Hand-over note after the visit to the network switch maker.

They need a cage with a heat sink for one SFP+ port. It holds a plug-in optical module on the host board, shields it and cools it. They take 200,000 a year and want to pay no more than about 1.20 euro each, complete.

**Module (SFF-8432).** It is 13.55 mm wide and 8.55 high, at most 8.7, and runs in a 14 x 8.95 opening. Its rear comes to 47.5 behind the mouth. A triangular post on its belly, 2.65 wide, 2.6 long and 0.65 deep, has its holding face 2.5 behind the mouth.

- Push in: 18 N at most. Draw out: 12.5 N at most.
- A latched module must hold 90 N on the cable.
- It must be pushed outwards with 11.5 to 22 N, so that it does not latch again on release.
- The module's bail can give the latch 12 N.
- Nothing may press on the module's top with more than 15 N.
- 100 matings, at -40 to 85 °C.

**Board (INF-8074).** It is 1.6 thick and starts 8 behind the mouth. Two rows of 1.05 holes lie 14.25 apart, four to a row at a pitch of 10. One row starts at 11.5, the other 5 further back; the layout's other ground holes are there too. The connector is soldered first and stands from 32 to 48 behind the mouth. The cage goes on afterwards, without heat.

**Front panel.** The cut-out is 15.25 x 10.4, with its lower edge 0.4 under the board's top, and lies 3 to 4.5 behind the mouth. The cage must ground to it all round, with no open stretch over 3 mm.

**Cooling.** The module gives off 1.5 W. Air comes from the front at 1.5 m/s. The module's top may run 25 K above the air.

**Room.** 18 mm above the board and 18 mm wide, with a module in. Mass 10 g at most, since only the board carries it.

**Design reasoning**

**What the board and module already fix**

The port is 14 mm wide and the pin rows are 14.25 mm apart. If the pins are straight extensions of the side walls, the sheet has to be 0.25 mm thick. That makes the cage 14.5 wide and 9.45 high outside. It also saves me from joggling every pin.

The main load is 90 N on the cable. The others are the push on the module's rear, the press of the sink, and the panel's squeeze at the mouth. The cage goes on after soldering, so solder pins are out, and screws would need holes that the board doesn't have. I use press-fit pins with an eye: 1.27 across the belly in a 1.05 hole, so each pin closes by about 0.25, as its corners touch first. There are eight, 3 long below shoulders that hold the cage 0.25 off the board. Nine short plain pins stand with play in the ground holes round the connector, and three bowed pins lean on their holes to ground the floor.

**One blank or two**

A tray with a separate cover is easier to fold, but it needs two dies and a joint along both sides. With 1.20 euro for everything, I fold the shell from one blank. The floor comes off the far wall, swings under, and locks to the near wall with three windowed tabs over lanced catches. At the mouth a hook from the near wall is clinched under the floor. The rear wall folds down from the roof, and its two flaps snap over the side walls.

The floor stops at 30.8 mm, ahead of the connector. Two of the far wall's pins have to be cut out of the floor. A die can't easily run a fold past a pin and leave the pin straight, so behind the first of them the corner is lanced, folded and laser welded again.

The material is hard nickel silver, yield about 590 MPa. It springs well and its cut edges need no plating. Hard strip won't stretch, which shapes the small features: catches, clip stops and strap arches all have a free end, so that they are only bent. At 200,000 a year a progressive die is the obvious process, with the last folds made round a mandrel.

**Latch and push-out**

The latch is a tongue cut in the floor, 5 wide, rooted 6.5 behind the mouth and so ahead of the board. It has a triangular window whose straight front edge lies at 2.35, 0.15 before the post's face. The module's belly presses the tongue level, so a cable pull is nearly straight tension. The two strips beside the window, 0.92 wide at its rounded corners, see 90 / (2 x 0.92 x 0.25) = 200 MPa. The eight eyed pins then share 11 N each.

Free, the window's edge stands 0.54 into the port. If the module's nose rides up its 0.4 of headroom, the post frees after 0.54 + 0.65 - 0.4 = 0.79 mm. I estimate 8 N/mm with the floor's own give, so 6 N, and 6 x 4.15 / (5 x 0.25² / 6) = 480 MPa at the root. If the module stays down, the stroke is 1.19 mm and about 9.5 N. That is 760 MPa, which passes yield and leaves a small set, once. A thinner tongue would avoid it, but the sheet is fixed at 0.25. So this stays open: before release the tongue must be rooted further back, towards the board's edge at 8, or the set worked out and shown to leave the post its hold.

The upper rear corners of the side walls fold inwards as two leaves that push the module out. Their tips begin at about 45.8 and the module comes to 47.5, which is 1.7 mm of travel and more than they can spring. I let the gauge module of the final test set them; about 1.1 should remain elastic, for an estimated 13 N on a latched module and 14.8 N at the stop.

**Getting heat across a moving gap**

A sink fixed on the roof leaves 0.4 mm of air over the module. Over a 38 x 14 footprint that is 0.0004 / (0.027 x 0.00053) = 28 K/W, or 42 K at 1.5 W: too much before the sink does anything. A soft pad would fill the gap, but 100 modules would slide across it. So the sink rides. A boss hangs through an opening in the roof, 0.75 into the port, and a module of 8.55 lifts it by 0.35 on a ramp. The tallest lifts it by 0.5. The contact is dry metal.

A plain 38 x 14 plate at perhaps 25 W/m²K would run over 100 K hot, so it needs pins. Fifty of them, 4.5 high with a mean girth of 5.5, add 1,240 mm² to the 532 of the base. At an assumed 50 W/m²K that gives 1.5 / (50 x 0.00177) = 17 K. The height limit would allow pins of 6.8, which I keep in reserve until the sink is tested.

Copper would conduct better, but at about 1,180 mm³ the sink would weigh 10.5 g, more than the whole allowance. In aluminium it is 3.2 g. An extrusion, cross-cut into pins, has the better alloy, but each piece needs cutting; I estimate at least half as much again as a casting. The price aim decides for die casting in A380, with 1 degree of draft, rounded roots, the boss milled flat and the piece nickel plated.

**Holding the sink down**

Coil springs would need posts and loose pieces. One clip of 0.2 hard stainless does the job: two bars run across between groups of pins, and its side rails snap over four catches on the walls. The bars add no height, and the rails lie flat on the cage, which keeps the width down. For the pair, the beam formula gives 7 N/mm with hinged ends and 27 with clamped ones. I estimate 9.5 N at 0.6 mm of deflection and 12 N with the tallest module, or 3 N a catch. A flared tab in the middle of each rail lets the clip be pried off.

**Closing the panel gap**

The panel stands 0.30 off the roof, 0.375 off the sides and 0.65 below the floor. Foam would have to survive the panel sliding over it, so I want metal fingers. Cut from the cage's own sheet, a 5 mm bow pressed 0.44 would see about 6 x 125,000 x 0.25 x 0.44 / 5² = 3,300 MPa. In 0.05 phosphor bronze foil it is about 580 MPa at the sides and 670 at the roof, so a small set is likely there.

One collar covers the roof and sides, and a separate spring covers the floor, notched round the latch's lip. Both are stamped in small progressive dies from foil bought plated with tin over nickel, and located and welded on half-sheared pips.

**Order of assembly**

The body leaves its die closed. The floor spring goes on from below, the collar from above, and both are laser spot welded; the floor's lanced corner is welded in the same step. The sink drops into the opening and the clip is pressed down until its four windows latch. A gauge module then checks the port and presets the push-out leaves.

**Against the brief**

- Port, board and connector: met. 14 x 8.95, rows 14.25 apart, floor open from 31.6 to 48.4.
- Panel: met. Fingers are pressed 0.36 at the floor, 0.44 at the sides and 0.51 at the roof. The longest open stretch is 2.3 mm, round each lower corner.
- Height: met, 0.25 + 9.45 + 5.5 + 0.5 = 15.7 mm of 18. Width: met, 16.1 of 18 over the free fingers. Mass: met, about 4.2 for the body, 3.2 for the sink and 0.5 for clip and springs, so 8 g of 10.
- Push in, 18 N: missed on my estimates. Drag is 2 x 0.25 x 9.5 = 5 N, so it takes 18 N at latching and nearly 20 at the stop, before the latch's and the connector's shares. Softer leaves would risk the 11.5 N minimum, and a softer clip can't cure it: with no press from the sink at all, 13 N from the leaves, 2 x 0.25 x 6 = 3 N of drag from the tongue and, at perhaps 0.5 N on each of the connector's 20 contacts, 20 x 0.25 x 0.5 = 2.5 N still make 18.5 N. Before release I must ask the buyer whether the 18 N counts the push-out leaves, which alone may press with 22 N; if it does, they must say which of the two limits gives way.
- Draw out, 12.5 N: to be tested; 5 N of drag plus the latch and the connector.
- Hold, 90 N: to be tested; 200 MPa beside the window.
- Push-out, 11.5 to 22 N: to be tested. 13 N is near the lower end and depends on the preset.
- Bail, 12 N: to be tested; about 9.5 N at worst.
- Press on the module, 15 N: to be tested; about 12 N with the tallest, but 27 x 0.75 = 20 N if the bars' ends were clamped. Their real stiffness must be worked out first, and the bars narrowed if it is too high.
- Module's top, 25 K: to be tested; 17 K plus a few for the dry joint.
- 100 matings and -40 to 85 °C: to be tested. No polymer is used.
- 1.20 euro: not costed; the five pieces, the welding and the assembly still have to be priced. The single blank, the cast sink and the pre-plated foil serve it.

Other weak spots stay open: the near lower corner of the mouth is much softer than the far one, because it is hooked and not folded, so its give under the panel's squeeze must be worked out; and a cage pulled from its board can't be used again, which I must ask the buyer about.

design.py (build123d, millimetres) builds the pieces and their assembly, and ends with product, the parts list, where each made piece names the folder of its shop programs. Its other words: bodies: what moves as one, the first standing still; joins: how the copies of a body hold; joints: a tree, each at 0 in the pose drawn; holds_by: the pair that keeps a setting, or hand, or load; flexible: thin and springy; stops: copies that meet at the end of a range; order: each copy with the way it comes from, and how far; show: about six seconds of the product at work; stands: false if it is held, hung or bolted down; mounted: what a wall, door or bench holds; bends: pressed aside as the other moves; part_of: the larger machine; limbs: a latch, tab or flap that bends as part of its piece; yearly: how many are made in a year; spec: the ratings, loads, sizes and flows of such a product.

FILE: design.py
"""Single-port press-fit SFP+ cage with a riding heat sink.

x runs from the mouth to the rear. Cage and EMI springs have their origin in the middle of the
mouth's lower outer edge, the clip at that level under its middle, the sink under the middle of its base.
"""
from math import cos, degrees, radians, sin, tan

from build123d import *


# Cage: SFP port to SFF-8432, folded from one blank of hard nickel silver (C77000 H04, yield 590 MPa)
T, BEND_R = 0.25, 0.25
PORT_W, PORT_H, LENGTH = 14, 8.95, 48.7
HALF_W, HEIGHT, FOLD = PORT_W / 2 + T, PORT_H + 2 * T, BEND_R + T
WALL_Y, WALL_END = HALF_W - T / 2, LENGTH - FOLD
FLAT_W, FLAT_H = 2 * (HALF_W - FOLD), HEIGHT - 2 * FOLD
NEAR, FAR = -1, 1
SEAM, LAP_GAP, PLAY, RELIEF, SMALL_R, CORNER_R = 0.01, 0.05, 0.1, 0.3, 0.2, 0.5
LAP_Y = WALL_Y + T + LAP_GAP
OPENING = (27.5, 9)  # in the roof

# Pins: SFP host board layout to INF-8074, rows 14.25 apart; plated holes of 1.05, and of 0.95 for the plain ground pins only
PIN_FIRST, PIN_PITCH, PIN_COUNT = 11.5, 10, 4
PIN_L, PIN_NECK, PIN_BELLY, PIN_TIP, BELLY_R = 3, 0.9, 1.4, 0.5, 2
SHOULDER_W, STANDOFF, EYE = 2.2, 0.25, (2.1, 0.5)
PIN_DROP, NECK_Z, BELLY_Z = STANDOFF + PIN_L, -0.6, -1.65
EYED_X = {side: [PIN_FIRST + PIN_PITCH * (i + (side == NEAR) / 2) for i in range(PIN_COUNT)] for side in (NEAR, FAR)}
GROUND_X, GROUND_Y, GROUND_W, GROUND_L = (34.2, 39, 43.9), (-4.8, 0, 4.8), 0.6, 1.4
FLOOR_PIN_W, FLOOR_PIN_BOW = 0.7, 0.3
FLOOR_PINS = [(EYED_X[FAR][0], -1.45), (EYED_X[FAR][2], 1.45), (EYED_X[FAR][2], -3.95)]

# Rear wall, its flaps, and the kick-out springs, which a module of 47.5 to SFF-8432 presses back
REAR_W, CORNER_X = 12.8, 46.3
FLAP_X, FLAP_Z, FLAP_HEEL, FLAP_WINDOW = 44, (1.6, 4.5), 47, (45.35, 3.05, 1.5, 1.4)
KICK_Z, KICK_X = (5.55, 8.6), 48
# The gauge module of the final test presets them; they then spring back 1.1, and push a latched module with 13 N (INF-8074: 11.5 to 22)
KICK_KNEE, KICK_TIP = 6.2, (45.9, 3)

# Floor, folded from the far wall; two of that wall's pins are cut out of it
FLOOR_END, FLOOR_TAPER_X, FLOOR_TAPER_Y, FLOOR_EDGE = 30.8, 29.8, 2.2, 6.9
FLOOR_WINDOW, CUTOUT_W, CUTOUT_Y, CUTOUT_SLANTS = (4.6, 2.5), 3.2, 3, (0.7, 0)
FOLD_SLOTS = [(1.5, 3.8), (4.3, 6.5)]
LEDGE_Y = 6  # behind the first pin the corner is lanced along this line, folded, and laser welded to the floor again
HOOK_X, HOOK_Y = (2.75, 4.75), 6.1  # a tab of the near wall, clinched under the floor at the mouth

# Flange that locks the floor to the near wall
WIDE_TAB, NARROW_TAB = (4.6, (2, 2.2, 1.5)), (2.5, (2.35, 1.5, 1.2))  # width, and the window's z, width and height
TABS = [(11, *WIDE_TAB), (20.2, *WIDE_TAB), (29.15, *NARROW_TAB)]
TAB_ENDS = [(x - w / 2, x + w / 2) for x, w, _ in TABS]
TAB_SEAT, TAB_KNEE, TAB_TOP, TAB_FLARE, TAB_UNDERCUT = 0.37, 3.4, 4, 0.3, 1.1
STRAP_LOW, STRAP_WAIST, STRAP_TOP = 1, 1.85, 3.1
# Each strap arches over its whole height, and so passes a pin as the floor swings shut
ARCH_L, ARCH_H = 2.2, 0.5  # its rear foot is sheared from the next tab, as hard strip won't stretch to an arch

# Latch: window to SFF-8432, for a post of 2.65 x 2.6 x 0.65 whose face lies 2.5 behind the mouth
TONGUE_W, TONGUE_ROOT, TONGUE_KNEE, TONGUE_RISE, NOTCH_W, NOTCH_R = 5, 6.5, 6.2, 8, 6, 0.8
LIP_X, LIP_L, LIP_FALL, LIP_R = 1.6, 1.15, 35, 0.75
LATCH_X, LATCH_W, LATCH_L, POST_H = 2.35, 3.5, 3.3, 0.65
LATCH_RISE = (TONGUE_KNEE - LATCH_X) * tan(radians(TONGUE_RISE))
LATCH_LEVEL, LATCH_TRAVEL = [degrees(drop / (TONGUE_ROOT - LATCH_X)) for drop in (LATCH_RISE, LATCH_RISE + POST_H)]

# Catches, and the bridges that stop the clip
CATCH_L, CATCH_H, CATCH_PLAY = 1.2, LAP_GAP + T, 0.03  # all are stepped lances with a free end, as hard strip won't stretch to a dome
CATCH_REACH = CATCH_L / 2 - CATCH_H * tan(radians(45 / 2))
STOP_Z, BRIDGE_L, BRIDGE_W, BRIDGE_H = 4.8, 2.4, 0.75, 0.4
BRIDGE_GAP = 0.2  # its rear foot is sheared from the wall and draws in, as hard strip won't stretch to a bridge

# EMI springs, for an SFP bezel cut-out of 15.25 x 10.4 whose lower edge lies 0.4 under the board's top
FOIL, FOIL_R = 0.05, 0.2  # bought plated with tin over nickel
BAND, FINGER_L, FINGER_PITCH, TOP_FINGERS, SIDE_FINGERS = 0.9, 6.55, 2.4, 6, 4
BOW_X, CORNER_FINGER_W, FLOOR_SPRING_W = (1.25, 6.25), 0.5, 12.9
BOW, CORNER_BOW, FLOOR_BOW = (28, 4.25), (12, 4.25), (34, 3.5)  # slope at the feet, and radius
SLOT_W, SLOT_R, SLOT_INSET, SHORT_SLOT_X, SHORT_SLOT_Y = 0.7, 0.3, 0.2, 3.55, 1.6
PIP_X, PIP_D, PIP_HOLE = 0.7, 0.5, 0.6

# Heat sink
SINK_X, SINK_L, SINK_W, SINK_H, BASE = 29.25, 38, 14, 6.5, 1
FIN, FIN_R, MIDDLE_PITCH, END_PITCH, END_FIRST = 1.4, 0.3, 4.25, 3.15, 11.1
GROOVE_W, GROOVE_PITCH, GROOVES = 1.6, 3, 4
BOSS_H, RAMP, BOSS_HEEL = 1, 2.2, 0.6  # its heel bears on the opening's rear edge when it is lifted
BOSS_PLAY = 0.2
BOSS_L, BOSS_W = [size - 2 * BOSS_PLAY for size in OPENING]
DRAFT = 1  # the pins taper, to leave the die
MODULE_H, MODULE_OVER = 8.55, 0.15  # SFF-8432
LIFT = BOSS_H - T - (PORT_H - MODULE_H)

# Clip
CLIP_T, CLIP_R, CLIP_L, RAIL_Z = 0.2, 0.8, 26, (5.65, 9.4)
BAR_X, BAR_W, BAR_TOP, BAR_KNEE, BAR_FOOT = 8.3, 1.8, 11.9, 5, 1.2
PRELOAD = 0.25  # the bars are drawn free, this far into the sink's base
GUIDE_X, GUIDE_TOP = (2.6, 6), 10.8
PRY_W, PRY_SLOT_Z, PRY_ROOT, PRY_KNEE, PRY_FLARE = 4, 7.5, 7.8, 8.2, 0.5
CLIP_WINDOW_X, CLIP_WINDOW_Z, CLIP_WINDOW = (-10.25, 10.25), 7.6, (2.6, 2)


def spaced(pitch, count):
    return [pitch * (i - (count - 1) / 2) for i in range(count)]


def mirrored(half):
    """The points of a symmetric outline or path, from those on its +u side."""
    return half + [(-u, *rest) for u, *rest in reversed(half)]


def outline(corners):
    """A face from its corners (u, v, radius)."""
    points, rounds = [Vector(u, v) for u, v, _ in corners], []
    for before, p, after, (*_, r) in zip(points[-1:] + points, points, points[1:] + points[:1], corners):
        a, b = (p - before).normalized(), (after - p).normalized()
        reach = r * tan(radians(a.get_angle(b)) / 2)
        rounds.append((p - a * reach, a, p + b * reach))
    lines = [Edge.make_line(a[2], b[0]) for a, b in zip(rounds[-1:] + rounds, rounds)]
    face = Face(Wire(lines + [Edge.make_tangent_arc(*arc) for arc in rounds if arc[0] != arc[2]]))
    return face if face.normal_at().Z > 0 else -face


def patch(us, vs, r=0):
    """A rectangle between two pairs of coordinates."""
    return outline([(us[0], vs[0], r), (us[1], vs[0], r), (us[1], vs[1], r), (us[0], vs[1], r)])


def plate(plane, shape, thickness=T):
    """Flat sheet whose middle lies in the plane."""
    with BuildPart() as sheet:
        with BuildSketch(plane):
            add(shape)
        extrude(amount=thickness / 2, both=True)
    return sheet.part


def bent(plane, path, width, radii=None, thickness=T):
    """Bent sheet whose middle follows the path, with an inside radius at each corner."""
    points = [Vector(p) for p in path]
    ways = [(b - a).normalized() for a, b in zip(points, points[1:])]
    radii, left, right = radii or [BEND_R] * (len(path) - 2), [], []
    for p, a, b, r in zip(points, ways[:1] + ways, ways + ways[-1:], [0, *radii, 0]):
        mitre = Vector(-a.Y - b.Y, a.X + b.X) * thickness / 2 / (1 + a.dot(b))
        for skin, hand in ((left, 1), (right, -1)):
            corner = p + mitre * hand
            skin.append((corner.X, corner.Y, r + thickness * (a.cross(b).Z * hand < 0)))
    return plate(plane, outline(right + left[::-1]), width)


def tip_corners(part, tip, thickness):
    """The two short edges at the end of a bent strip."""
    return part.edges().filter_by(lambda e: abs(e.length - thickness) < 1e-3).sort_by_distance((tip[0], 0, tip[1]))[:2]


def at_y(y):
    return Plane.XZ.offset(-y)


def site(side, x, z, toward=(0, 0, 1), y=HALF_W):
    """A place on the outer face of a side wall; its own y points along toward."""
    return Plane((x, side * y, z), Vector(toward).cross(Vector(0, side, 0)), (0, side, 0))


def catch_sites():
    """Place and width of each lanced catch; its free edge lies at the edge of the window that it holds."""
    back, (fx, fz, fw, fh), (cw, ch) = CATCH_REACH + CATCH_PLAY, FLAP_WINDOW, CLIP_WINDOW
    return ([(site(NEAR, x, z + h / 2 - back), w - 2 * PLAY) for x, _, (z, w, h) in TABS]
            + [(site(side, fx - fw / 2 + back, fz, (-1, 0, 0)), fh - RELIEF) for side in (NEAR, FAR)]
            + [(site(side, SINK_X + x, CLIP_WINDOW_Z - ch / 2 + CATCH_REACH, (0, 0, -1)), cw - RELIEF)
               for side in (NEAR, FAR) for x in CLIP_WINDOW_X])


BRIDGE_SITES = [site(side, SINK_X + x, STOP_Z, (1, 0, 0)) for side in (NEAR, FAR) for x in CLIP_WINDOW_X]

# The outer faces at the mouth, and the pips across each that locate the EMI springs and take their welds
ROOF, FLOOR = Plane.XY.offset(HEIGHT), Plane((0, 0, 0), (1, 0, 0), (0, 0, -1))
SIDES = [Plane((0, side * HALF_W, HEIGHT / 2), (1, 0, 0), (0, side, 0)) for side in (NEAR, FAR)]
PANELS = [(ROOF, FLAT_W, TOP_FINGERS)] + [(face, FLAT_H, SIDE_FINGERS) for face in SIDES]
FLOOR_PIPS = [v for v in spaced(FINGER_PITCH, TOP_FINGERS) if abs(v) > NOTCH_W / 2]
PIP_SITES = [Plane(face * Pos(PIP_X, v)) for face, _, count in PANELS for v in spaced(FINGER_PITCH, count)]
PIP_SITES += [Plane(FLOOR * Pos(PIP_X, v)) for v in FLOOR_PIPS]


# A form is the metal that it takes out of the sheet and the shape that it gives to it
def catch(w):
    root, top = -CATCH_L / 2, CATCH_H - T / 2
    path = [(root - T, -T / 2), (root, -T / 2), (root + CATCH_H, top), (CATCH_REACH, top)]
    return Pos(Z=-T / 2) * Box(w, CATCH_L, T), bent(Plane.YZ, path, w)


def bridge():
    foot, slot = -BRIDGE_L / 2, BRIDGE_L + 2 * BRIDGE_GAP
    path = [(foot - T, -T / 2), *mirrored([(foot, -T / 2), (foot + BRIDGE_H, BRIDGE_H - T / 2)])]
    return Pos(Z=-T / 2) * Box(BRIDGE_W, slot, T), bent(Plane.YZ, path, BRIDGE_W)


def pip():
    peg = Cylinder(PIP_D / 2, 2 * FOIL)
    return Pos(Z=-T) * peg, peg


def eyed_pin():
    with BuildSketch() as pin:
        add(outline(mirrored([(PIN_TIP / 2, -PIN_DROP, SMALL_R), (PIN_BELLY / 2, BELLY_Z, BELLY_R), (PIN_NECK / 2, NECK_Z, 0),
                              (PIN_NECK / 2, -STANDOFF, 0), (SHOULDER_W / 2, -STANDOFF, SMALL_R), (SHOULDER_W / 2, FOLD + T, 0)])))
        with Locations((0, BELLY_Z)):
            SlotOverall(*EYE, rotation=90, mode=Mode.SUBTRACT)
    return pin.sketch


def ground_pin():
    return outline(mirrored([(GROUND_W / 2, -GROUND_L, T), (GROUND_W / 2, 0, 0)]))


def rear_wall():
    """Folded down from the roof; two flaps turn forward over the side walls."""
    x, (low, top) = LENGTH - T / 2, FLAP_Z
    with BuildSketch() as flap:
        add(outline([(WALL_END, 0, 0), (WALL_END, top, 0), (FLAP_X, top, CORNER_R), (FLAP_X, low, CORNER_R),
                     (FLAP_HEEL, low, SMALL_R), (FLAP_HEEL, 0, SMALL_R)]))
        with Locations(FLAP_WINDOW[:2]):
            RectangleRounded(*FLAP_WINDOW[2:], T / 2, mode=Mode.SUBTRACT)
    with BuildPart() as rear:
        add(bent(Plane.XZ, [(CORNER_X, HEIGHT - T / 2), (x, HEIGHT - T / 2), (x, top)], REAR_W))
        add(bent(Plane.XY.offset(top / 2), [(WALL_END - T, -LAP_Y), (x, -LAP_Y), (x, LAP_Y), (WALL_END - T, LAP_Y)], top))
        add([plate(at_y(side * LAP_Y), flap.sketch) for side in (NEAR, FAR)])
        with Locations([(x, y) for y in GROUND_Y]):
            add(plate(Plane.YZ, ground_pin()))
    return rear.part


def floor_pin(hand):
    """A pin bent down from the floor; its bow leans lightly on the wall of its hole."""
    w, bow = FLOOR_PIN_W / 2, hand * FLOOR_PIN_BOW
    leg = outline([(w, NECK_Z, 0), (-w, NECK_Z, 0), (bow - w, BELLY_Z, BELLY_R), (-PIN_TIP / 2, -PIN_DROP, SMALL_R),
                   (PIN_TIP / 2, -PIN_DROP, SMALL_R), (bow + w, BELLY_Z, BELLY_R)])
    with BuildPart() as pin:
        add(bent(Plane.XZ, [(-FLOOR_PIN_W, T / 2), (0, T / 2), (0, NECK_Z)], FLOOR_PIN_W))
        add(plate(Plane.YZ, leg))
    return pin.part


def latch_notch(depth):
    """The notch round the latch, with rounded corners at the mouth."""
    half = [(-FOLD, NOTCH_W, 0), (0, NOTCH_W, 0), (0, NOTCH_W / 2, NOTCH_R), (depth, NOTCH_W / 2, 0)]
    return outline([(x, -y, r) for x, y, r in half] + half[::-1])


def latch_tongue():
    """It rises into the port, and its lip falls again as a lead-in."""
    rise, fall = radians(TONGUE_RISE), radians(LIP_FALL)
    crest = (LIP_X, T / 2 + (TONGUE_KNEE - LIP_X) * tan(rise))
    tip = (LIP_X - LIP_L * cos(fall), crest[1] - LIP_L * sin(fall))
    slope = Plane(Location((LATCH_X, 0, T / 2 + LATCH_RISE), (0, TONGUE_RISE, 0)))
    with BuildPart() as tongue:
        add(bent(Plane.XZ, [(TONGUE_ROOT, T / 2), (TONGUE_KNEE, T / 2), crest, tip], TONGUE_W, [LIP_R] * 2))
        fillet(tip_corners(tongue, tip, T), CORNER_R)
        with BuildSketch(slope):
            add(outline([(0, -LATCH_W / 2, T), (LATCH_L, 0, T), (0, LATCH_W / 2, T)]))
        extrude(amount=T, both=True, mode=Mode.SUBTRACT)
    return tongue.part


def flange():
    """Flared tabs with windows, bent up outside the near wall, with an arched strap from each to the next."""
    path = [(-FLOOR_EDGE, T / 2), (-LAP_Y, T / 2), (-LAP_Y, TAB_KNEE), (-LAP_Y - TAB_FLARE, TAB_TOP)]
    with BuildPart() as tabs:
        add([bent(Plane.YZ.offset(x), path, w) for x, w, _ in TABS])
        for (_, x0), pin in zip(TAB_ENDS[:-1], EYED_X[NEAR]):
            step = pin - SHOULDER_W / 2 - RELIEF
            add(plate(at_y(-LAP_Y), outline([(x0, STRAP_LOW, 0), (step, STRAP_LOW, SMALL_R), (step, STRAP_TOP, 0), (x0, STRAP_TOP, 0)])))
            bump = [(pin + u, -LAP_Y - v) for u, v in mirrored([(ARCH_L / 2, 0), (ARCH_L / 2 - ARCH_H, ARCH_H)])]
            add(bent(Plane.XY.offset((STRAP_WAIST + STRAP_TOP) / 2), bump + [(step, -LAP_Y)], STRAP_TOP - STRAP_WAIST))
        with BuildSketch(at_y(-LAP_Y)):
            add(patch((TAB_ENDS[-1][1] - TAB_UNDERCUT, FLOOR_END), (-T, STRAP_LOW)))
            for x, _, (z, w, h) in TABS:
                with Locations((x, z)):
                    RectangleRounded(w, h, PLAY)
        extrude(amount=2 * FOLD, both=True, mode=Mode.SUBTRACT)
    return tabs.part


def floor():
    """It ends before the connector's bay. At the mouth the near wall stands on two lands of its edge, with the hook between them."""
    (h0, h1), edge = HOOK_X, FLAT_W / 2
    lands = [(BAND, h0), (h1, TAB_ENDS[0][0])]
    with BuildPart() as bottom:
        add(bent(Plane.YZ.offset(FLOOR_END / 2), [(-FLOOR_EDGE, T / 2), (WALL_Y, T / 2), (WALL_Y, FOLD + T)], FLOOR_END))
        with BuildSketch():
            add([patch((x0 + RELIEF, x1 - RELIEF), (-HALF_W, -edge), PLAY) for x0, x1 in lands])
        extrude(amount=T)
        with BuildSketch():
            add(outline([(FLOOR_END, FLOOR_TAPER_Y, 0), (FLOOR_END, PORT_W, 0), (FLOOR_TAPER_X, PORT_W, 0), (FLOOR_TAPER_X, edge, 0)]))
            for x, slant in zip(EYED_X[FAR], CUTOUT_SLANTS):
                x0, x1 = x - CUTOUT_W / 2, x + CUTOUT_W / 2
                add(outline([(x0, PORT_W, 0), (x0, edge - T, 0), (x0 + slant, CUTOUT_Y, CORNER_R), (x1, CUTOUT_Y, CORNER_R), (x1, PORT_W, 0)]))
            with Locations((FLOOR_PINS[0][0] - FLOOR_PIN_W, FLOOR_PINS[0][1])):
                RectangleRounded(*FLOOR_WINDOW, RELIEF, align=(Align.MIN, Align.CENTER))
            add([latch_notch(TONGUE_ROOT), patch((h0 - RELIEF, h1 + RELIEF), (-HALF_W, -edge))])
            with Locations([(TONGUE_ROOT, side * (NOTCH_W + TONGUE_W) / 4) for side in (NEAR, FAR)]):
                Circle((NOTCH_W - TONGUE_W) / 4)
        extrude(amount=FOLD + T, mode=Mode.SUBTRACT)
        with BuildSketch():
            add([patch(xs, (edge, PORT_W)) for xs in FOLD_SLOTS])
        extrude(amount=FOLD, mode=Mode.SUBTRACT)
        add([latch_tongue(), flange()])
        add([Pos(x, y) * floor_pin(1 if y < 0 else -1) for x, y in FLOOR_PINS])
    return bottom.part


def body_sheet():
    """The body as cut and folded, without its forms."""
    section = [(-WALL_Y, T + SEAM), (-WALL_Y, HEIGHT - T / 2), (WALL_Y, HEIGHT - T / 2), (WALL_Y, FOLD + T)]
    hook = [(-WALL_Y, FOLD), (-WALL_Y, -SEAM - T / 2), (-HOOK_Y, -SEAM - T / 2)]
    with BuildPart() as body:
        add(bent(Plane.YZ.offset(WALL_END / 2), section, WALL_END))
        # Notches seat the near wall in the bends of the flange
        add(plate(at_y(-WALL_Y), [patch((x0 - PLAY, x1 + PLAY), (0, TAB_SEAT), PLAY) for x0, x1 in TAB_ENDS]), mode=Mode.SUBTRACT)
        add(bent(Plane.YZ.offset(sum(HOOK_X) / 2), hook, HOOK_X[1] - HOOK_X[0]))
        # Opening for the sink's boss
        with BuildSketch(ROOF), Locations((SINK_X, 0)):
            RectangleRounded(*OPENING, RELIEF)
        extrude(amount=-T, mode=Mode.SUBTRACT)
        for side in (NEAR, FAR):
            wall = at_y(side * WALL_Y)
            # The walls reach lower along the connector's bay; their upper rear corners are cut free as kick-out springs
            add(plate(wall, patch((FLOOR_END + RELIEF, WALL_END), (0, FOLD + T))))
            corner = patch((CORNER_X, LENGTH), (KICK_Z[0] - FOLD, HEIGHT + FOLD), SMALL_R)
            add(plate(at_y(side * HALF_W), corner, 2 * HALF_W - REAR_W), mode=Mode.SUBTRACT)
            kick = [(x, side * y) for x, y in [(CORNER_X, WALL_Y), (KICK_X, WALL_Y), (KICK_X, KICK_KNEE), KICK_TIP]]
            add(bent(Plane.XY.offset(sum(KICK_Z) / 2), kick, KICK_Z[1] - KICK_Z[0]))
            for xs, pin in ((EYED_X[side], eyed_pin()), (GROUND_X, ground_pin())):
                with Locations([(x, 0) for x in xs]):
                    add(plate(wall, pin))
        add([rear_wall(), floor()])
    return body.part


def make_cage_body():
    forms = [(place, catch(w)) for place, w in catch_sites()]
    for sites, form in ((BRIDGE_SITES, bridge()), (PIP_SITES, pip())):
        forms += [(place, form) for place in sites]
    with BuildPart() as body:
        add(body_sheet())
        add([place * taken for place, (taken, _) in forms], mode=Mode.SUBTRACT)
        add([place * raised for place, (_, raised) in forms])
    return body.part


def arch(slope, inset=0):
    """The path of a bow from foot to foot, or from and to a point this far up each slope."""
    (x0, x1), rise = BOW_X, tan(radians(slope))
    return [(x0 + inset, FOIL / 2 + inset * rise), ((x0 + x1) / 2, FOIL / 2 + (x1 - x0) / 2 * rise), (x1 - inset, FOIL / 2 + inset * rise)]


def bow(width, slope, radius, start=0):
    """Foil that lies on z = 0 at both ends and arches between them."""
    return bent(Plane.XZ, [(start, FOIL / 2), *arch(slope), (FINGER_L, FOIL / 2)], width, [FOIL_R, radius, FOIL_R], FOIL)

def finger_slot(slope, radius):
    path = arch(slope, SLOT_INSET)
    with BuildPart() as slot:
        add(bent(Plane.XZ, path, SLOT_W, [radius - FOIL], 3 * FOIL))
        fillet(tip_corners(slot, path[0], 3 * FOIL) + tip_corners(slot, path[-1], 3 * FOIL), SLOT_R)
    return slot.part

def fingers(width, curve, slots, pips):
    """A bow slotted into fingers, with holes for the pips in its front band."""
    with BuildPart() as comb:
        add(bow(width, *curve))
        with Locations([(0, v) for v in slots]):
            add(finger_slot(*curve), mode=Mode.SUBTRACT)
        with Locations([(PIP_X, v) for v in pips]):
            Hole(PIP_HOLE / 2)
    return comb.part


def make_emi_collar():
    cut = tan(radians(45 / 2))
    reach, neck = (FOLD + FOIL / 2) * cut, 2 * (FOLD - FOIL_R) * cut
    half = [(HALF_W + FOIL / 2, HEIGHT - FOLD), (HALF_W + FOIL / 2, HEIGHT - FOLD + reach),
            (FLAT_W / 2 + reach, HEIGHT + FOIL / 2), (FLAT_W / 2, HEIGHT + FOIL / 2)]
    lip = [(HALF_W + FOIL / 2, FOLD), (HALF_W + FOIL / 2, -FOIL / 2), (FLOOR_SPRING_W / 2 + FOIL, -FOIL / 2)]
    with BuildPart() as collar:
        for face, width, count in PANELS:
            add(face * fingers(width, BOW, spaced(FINGER_PITCH, count - 1), spaced(FINGER_PITCH, count)))
        # The band turns each upper corner in two folds, with a narrow finger between them, and ends under the floor
        for side in (NEAR, FAR):
            add(bent(Plane.YZ.offset(BAND / 2), [(side * y, z) for y, z in half], BAND, [FOIL_R] * 2, FOIL))
            add(bent(Plane.YZ.offset(BAND / 2), [(side * y, z) for y, z in lip], BAND, [FOIL_R], FOIL))
            with Locations(Plane((0, side * FLAT_W / 2, HEIGHT - FOLD), (1, 0, 0), (0, side, 1)).offset(FOLD)):
                add([bow(neck, *CORNER_BOW), bow(CORNER_FINGER_W, *CORNER_BOW, BAND + 2 * FOIL)])
    return collar.part


def make_emi_floor_spring():
    with BuildPart() as short_slot:
        add(finger_slot(*FLOOR_BOW))
        split(bisect_by=Plane.YZ.offset(SHORT_SLOT_X))
        with Locations((SHORT_SLOT_X, 0)):
            Cylinder(SLOT_W / 2, 3)
    with BuildPart() as spring:
        add(FLOOR * fingers(FLOOR_SPRING_W, FLOOR_BOW, (-2 * FINGER_PITCH, 2 * FINGER_PITCH), FLOOR_PIPS))
        add([FLOOR * Pos(0, v) * short_slot.part for v in (-SHORT_SLOT_Y, SHORT_SLOT_Y)], mode=Mode.SUBTRACT)
        with BuildSketch():
            add(latch_notch(LATCH_X + RELIEF))
        extrude(amount=1, both=True, mode=Mode.SUBTRACT)
    return spring.part


def make_heat_sink(stock=0):
    """Fifty pins on a base, over a boss with a ramp at each end; stock is left on the boss of the casting."""
    top, depth, lean = SINK_H - BOSS_H, BOSS_H + stock, tan(radians(DRAFT))
    taper = (top - BASE) * lean
    rear, front = [[(way * (BOSS_L / 2 - RAMP * (depth - face) / (BOSS_H - face)), -depth, 0), (way * (BOSS_L / 2 - face * lean), -face, 0)]
                   for way, face in ((1, BOSS_HEEL), (-1, T))]
    side = [(BOSS_L / 2, 0, 0), (SINK_L / 2, 0, 0), (SINK_L / 2 - BASE * lean, BASE, FIN_R)]
    for x in [END_FIRST + END_PITCH * i for i in (2, 1, 0)] + [MIDDLE_PITCH * i for i in (1.5, 0.5)]:
        x0, x1 = x - FIN / 2, x + FIN / 2
        side += [(x1, BASE, FIN_R), (x1 - taper, top, FIN_R), (x0 + taper, top, FIN_R), (x0, BASE, FIN_R)]
    end = [(BOSS_W / 2 - depth * lean, -depth, 0), (BOSS_W / 2, 0, 0), (SINK_W / 2, 0, 0), (SINK_W / 2 - top * lean, top, 0)]
    groove = [(GROOVE_W / 2, BASE, FIN_R), (GROOVE_W / 2 + taper, top, 0)]
    with BuildPart() as sink:
        with BuildSketch(Plane.XZ):
            add(outline(rear + mirrored(side) + front[::-1]))
        extrude(amount=SINK_W, both=True)
        # Grooves part the ten fins into pins; shoulders beside the boss rest on the roof
        with BuildSketch(Plane.YZ):
            add(outline(mirrored(end)))
            with GridLocations(GROOVE_PITCH, 0, GROOVES, 1):
                add(outline(mirrored(groove)), mode=Mode.SUBTRACT)
        extrude(amount=SINK_L, both=True, mode=Mode.INTERSECT)
    return sink.part


def clip_section(foot, width):
    """Up one rail, across in a dip that presses on the sink's base, and down the other."""
    y, top, dip = HALF_W + CLIP_T / 2, BAR_TOP - CLIP_T / 2, HEIGHT + BASE - PRELOAD + CLIP_T / 2
    return bent(Plane.YZ, mirrored([(y, foot), (y, top), (BAR_KNEE, top), (BAR_FOOT, dip)]), width, [CLIP_R] * 6, CLIP_T)


def clip_sheet():
    """The clip as formed, before its windows are pierced."""
    (low, top), (g0, g1) = RAIL_Z, GUIDE_X
    y, b0, b1, root = HALF_W + CLIP_T / 2, BAR_X - BAR_W / 2, BAR_X + BAR_W / 2, HEIGHT + BASE
    rail = outline(mirrored([(CLIP_L / 2, low, CORNER_R), (CLIP_L / 2, top, CORNER_R), (b1, top, RELIEF), (b1, root, 0), (b0, root, 0),
                             (b0, top, CORNER_R), (g1, top, CORNER_R), (g1, GUIDE_TOP, SMALL_R), (g0, GUIDE_TOP, SMALL_R),
                             (g0, PRY_SLOT_Z, SMALL_R), (PRY_W / 2, PRY_SLOT_Z, SMALL_R), (PRY_W / 2, PRY_ROOT, 0)]))
    with BuildPart() as clip:
        # Rails, each with two tabs that guide the sink and a flared one to pry it off by
        for side in (NEAR, FAR):
            add(plate(at_y(side * y), rail, CLIP_T))
            add(bent(Plane.YZ, [(side * y, PRY_ROOT), (side * y, PRY_KNEE), (side * (y + PRY_FLARE), top)], PRY_W, [CLIP_R], CLIP_T))
        with Locations((-BAR_X, 0), (BAR_X, 0)):
            add(clip_section(root, BAR_W))
    return clip.part


def make_clip():
    with BuildPart() as clip:
        add(clip_sheet())
        with BuildSketch(Plane.XZ), Locations([(x, CLIP_WINDOW_Z) for x in CLIP_WINDOW_X]):
            RectangleRounded(*CLIP_WINDOW, SMALL_R)
        extrude(amount=PORT_W, both=True, mode=Mode.SUBTRACT)
    return clip.part


if __name__ == "__main__":
    assembly = Compound(children=[
        Location((0, 0, PIN_DROP)) * make_cage_body(),  # Cage body-1
        Location((0, 0, PIN_DROP)) * make_emi_collar(),  # EMI collar-1
        Location((0, 0, PIN_DROP)) * make_emi_floor_spring(),  # EMI floor spring-1
        Location((SINK_X, 0, PIN_DROP + HEIGHT)) * make_heat_sink(),  # Heat sink-1
        Location((SINK_X, 0, PIN_DROP)) * make_clip(),  # Clip-1
    ])

product = {
    "name": "SFP+ cage with heat sink",
    "yearly": 200000,
    "part_of": "network switch",
    "stands": False,
    "mounted": ["Cage body-1"],
    "pieces": {
        "Cage body": {"folder": "cage_body", "material": "nickel silver", "finish": "#dcdad0 nickel silver"},
        "EMI collar": {"folder": "emi_collar", "material": "phosphor bronze", "finish": "tin", "flexible": True},
        "EMI floor spring": {"folder": "emi_floor_spring", "material": "phosphor bronze", "finish": "tin", "flexible": True},
        "Heat sink": {"folder": "heat_sink", "material": "aluminium A380", "finish": "#a89e9b nickel"},
        "Clip": {"folder": "clip", "material": "stainless spring steel 301", "finish": "stainless steel", "flexible": True},
    },
    "bodies": {"cage": ["Cage body-1", "EMI collar-1", "EMI floor spring-1", "Clip-1"], "sink": ["Heat sink-1"]},
    "joins": [
        ["Clip-1", "Cage body-1", "snap"],
        # Laser spot welds at the pips
        ["EMI collar-1", "Cage body-1", "weld"],
        ["EMI floor spring-1", "Cage body-1", "weld"],
    ],
    # The module lifts the sink against the clip, which returns it; the range ends at the tallest module, without a stop
    "joints": [{"name": "lift", "type": "slide", "on": "cage", "moves": "sink", "at": [SINK_X, 0, PIN_DROP + HEIGHT],
                "axis": [0, 0, 1], "range": [0, LIFT + MODULE_OVER], "holds_by": "load"}],
    "stops": [{"joint": "lift", "at": 0, "between": ["Heat sink-1", "Cage body-1"]}],
    "bends": [["Clip-1", "Heat sink-1"], ["EMI floor spring-1", "latch"]],
    "limbs": [{"name": "latch", "of": "Cage body-1", "box": [[0, -TONGUE_W / 2 - T, -T], [TONGUE_ROOT, TONGUE_W / 2 + T, 2]],
               "at": [TONGUE_ROOT, 0, PIN_DROP + T / 2], "axis": [0, -1, 0], "range": [0, LATCH_TRAVEL]}],
    "order": [
        {"put": ["Cage body-1"]},
        {"put": ["EMI floor spring-1"], "from": [0, 0, -1], "travel": 6},
        {"put": ["EMI collar-1"], "from": [0, 0, 1], "travel": 12},
        {"put": ["Heat sink-1"], "from": [0, 0, 1], "travel": 5},
        {"put": ["Clip-1"], "from": [0, 0, 1], "travel": 12},
    ],
    "show": [
        {"move": {"latch": LATCH_LEVEL}, "seconds": 0.8},
        {"move": {"lift": LIFT}, "seconds": 1},
        {"move": {"latch": LATCH_TRAVEL}, "seconds": 0.6},
        {"move": {"latch": LATCH_LEVEL}, "seconds": 0.4},
        {"move": {"latch": LATCH_TRAVEL}, "seconds": 1.2},
        {"move": {"lift": 0}, "seconds": 1},
        {"move": {"latch": 0}, "seconds": 0.8},
    ],
    "spec": {
        "mates": [["Cage body-1", "SFP cage"]],
        "air": {"in": [-1, 0, 0], "watts": 1.5, "rise": 15},
        # A pull on the cable bears on the window's front edge, along the tongue
        "loads": [{"on": "Cage body-1", "newtons": 90, "way": [-1, 0, tan(radians(TONGUE_RISE))], "at": [LATCH_X, 0, PIN_DROP + T / 2 + LATCH_RISE]}],
        "size": [LENGTH, None, PIN_DROP + HEIGHT + SINK_H - BOSS_H],
        "grams": 8,
    },
}
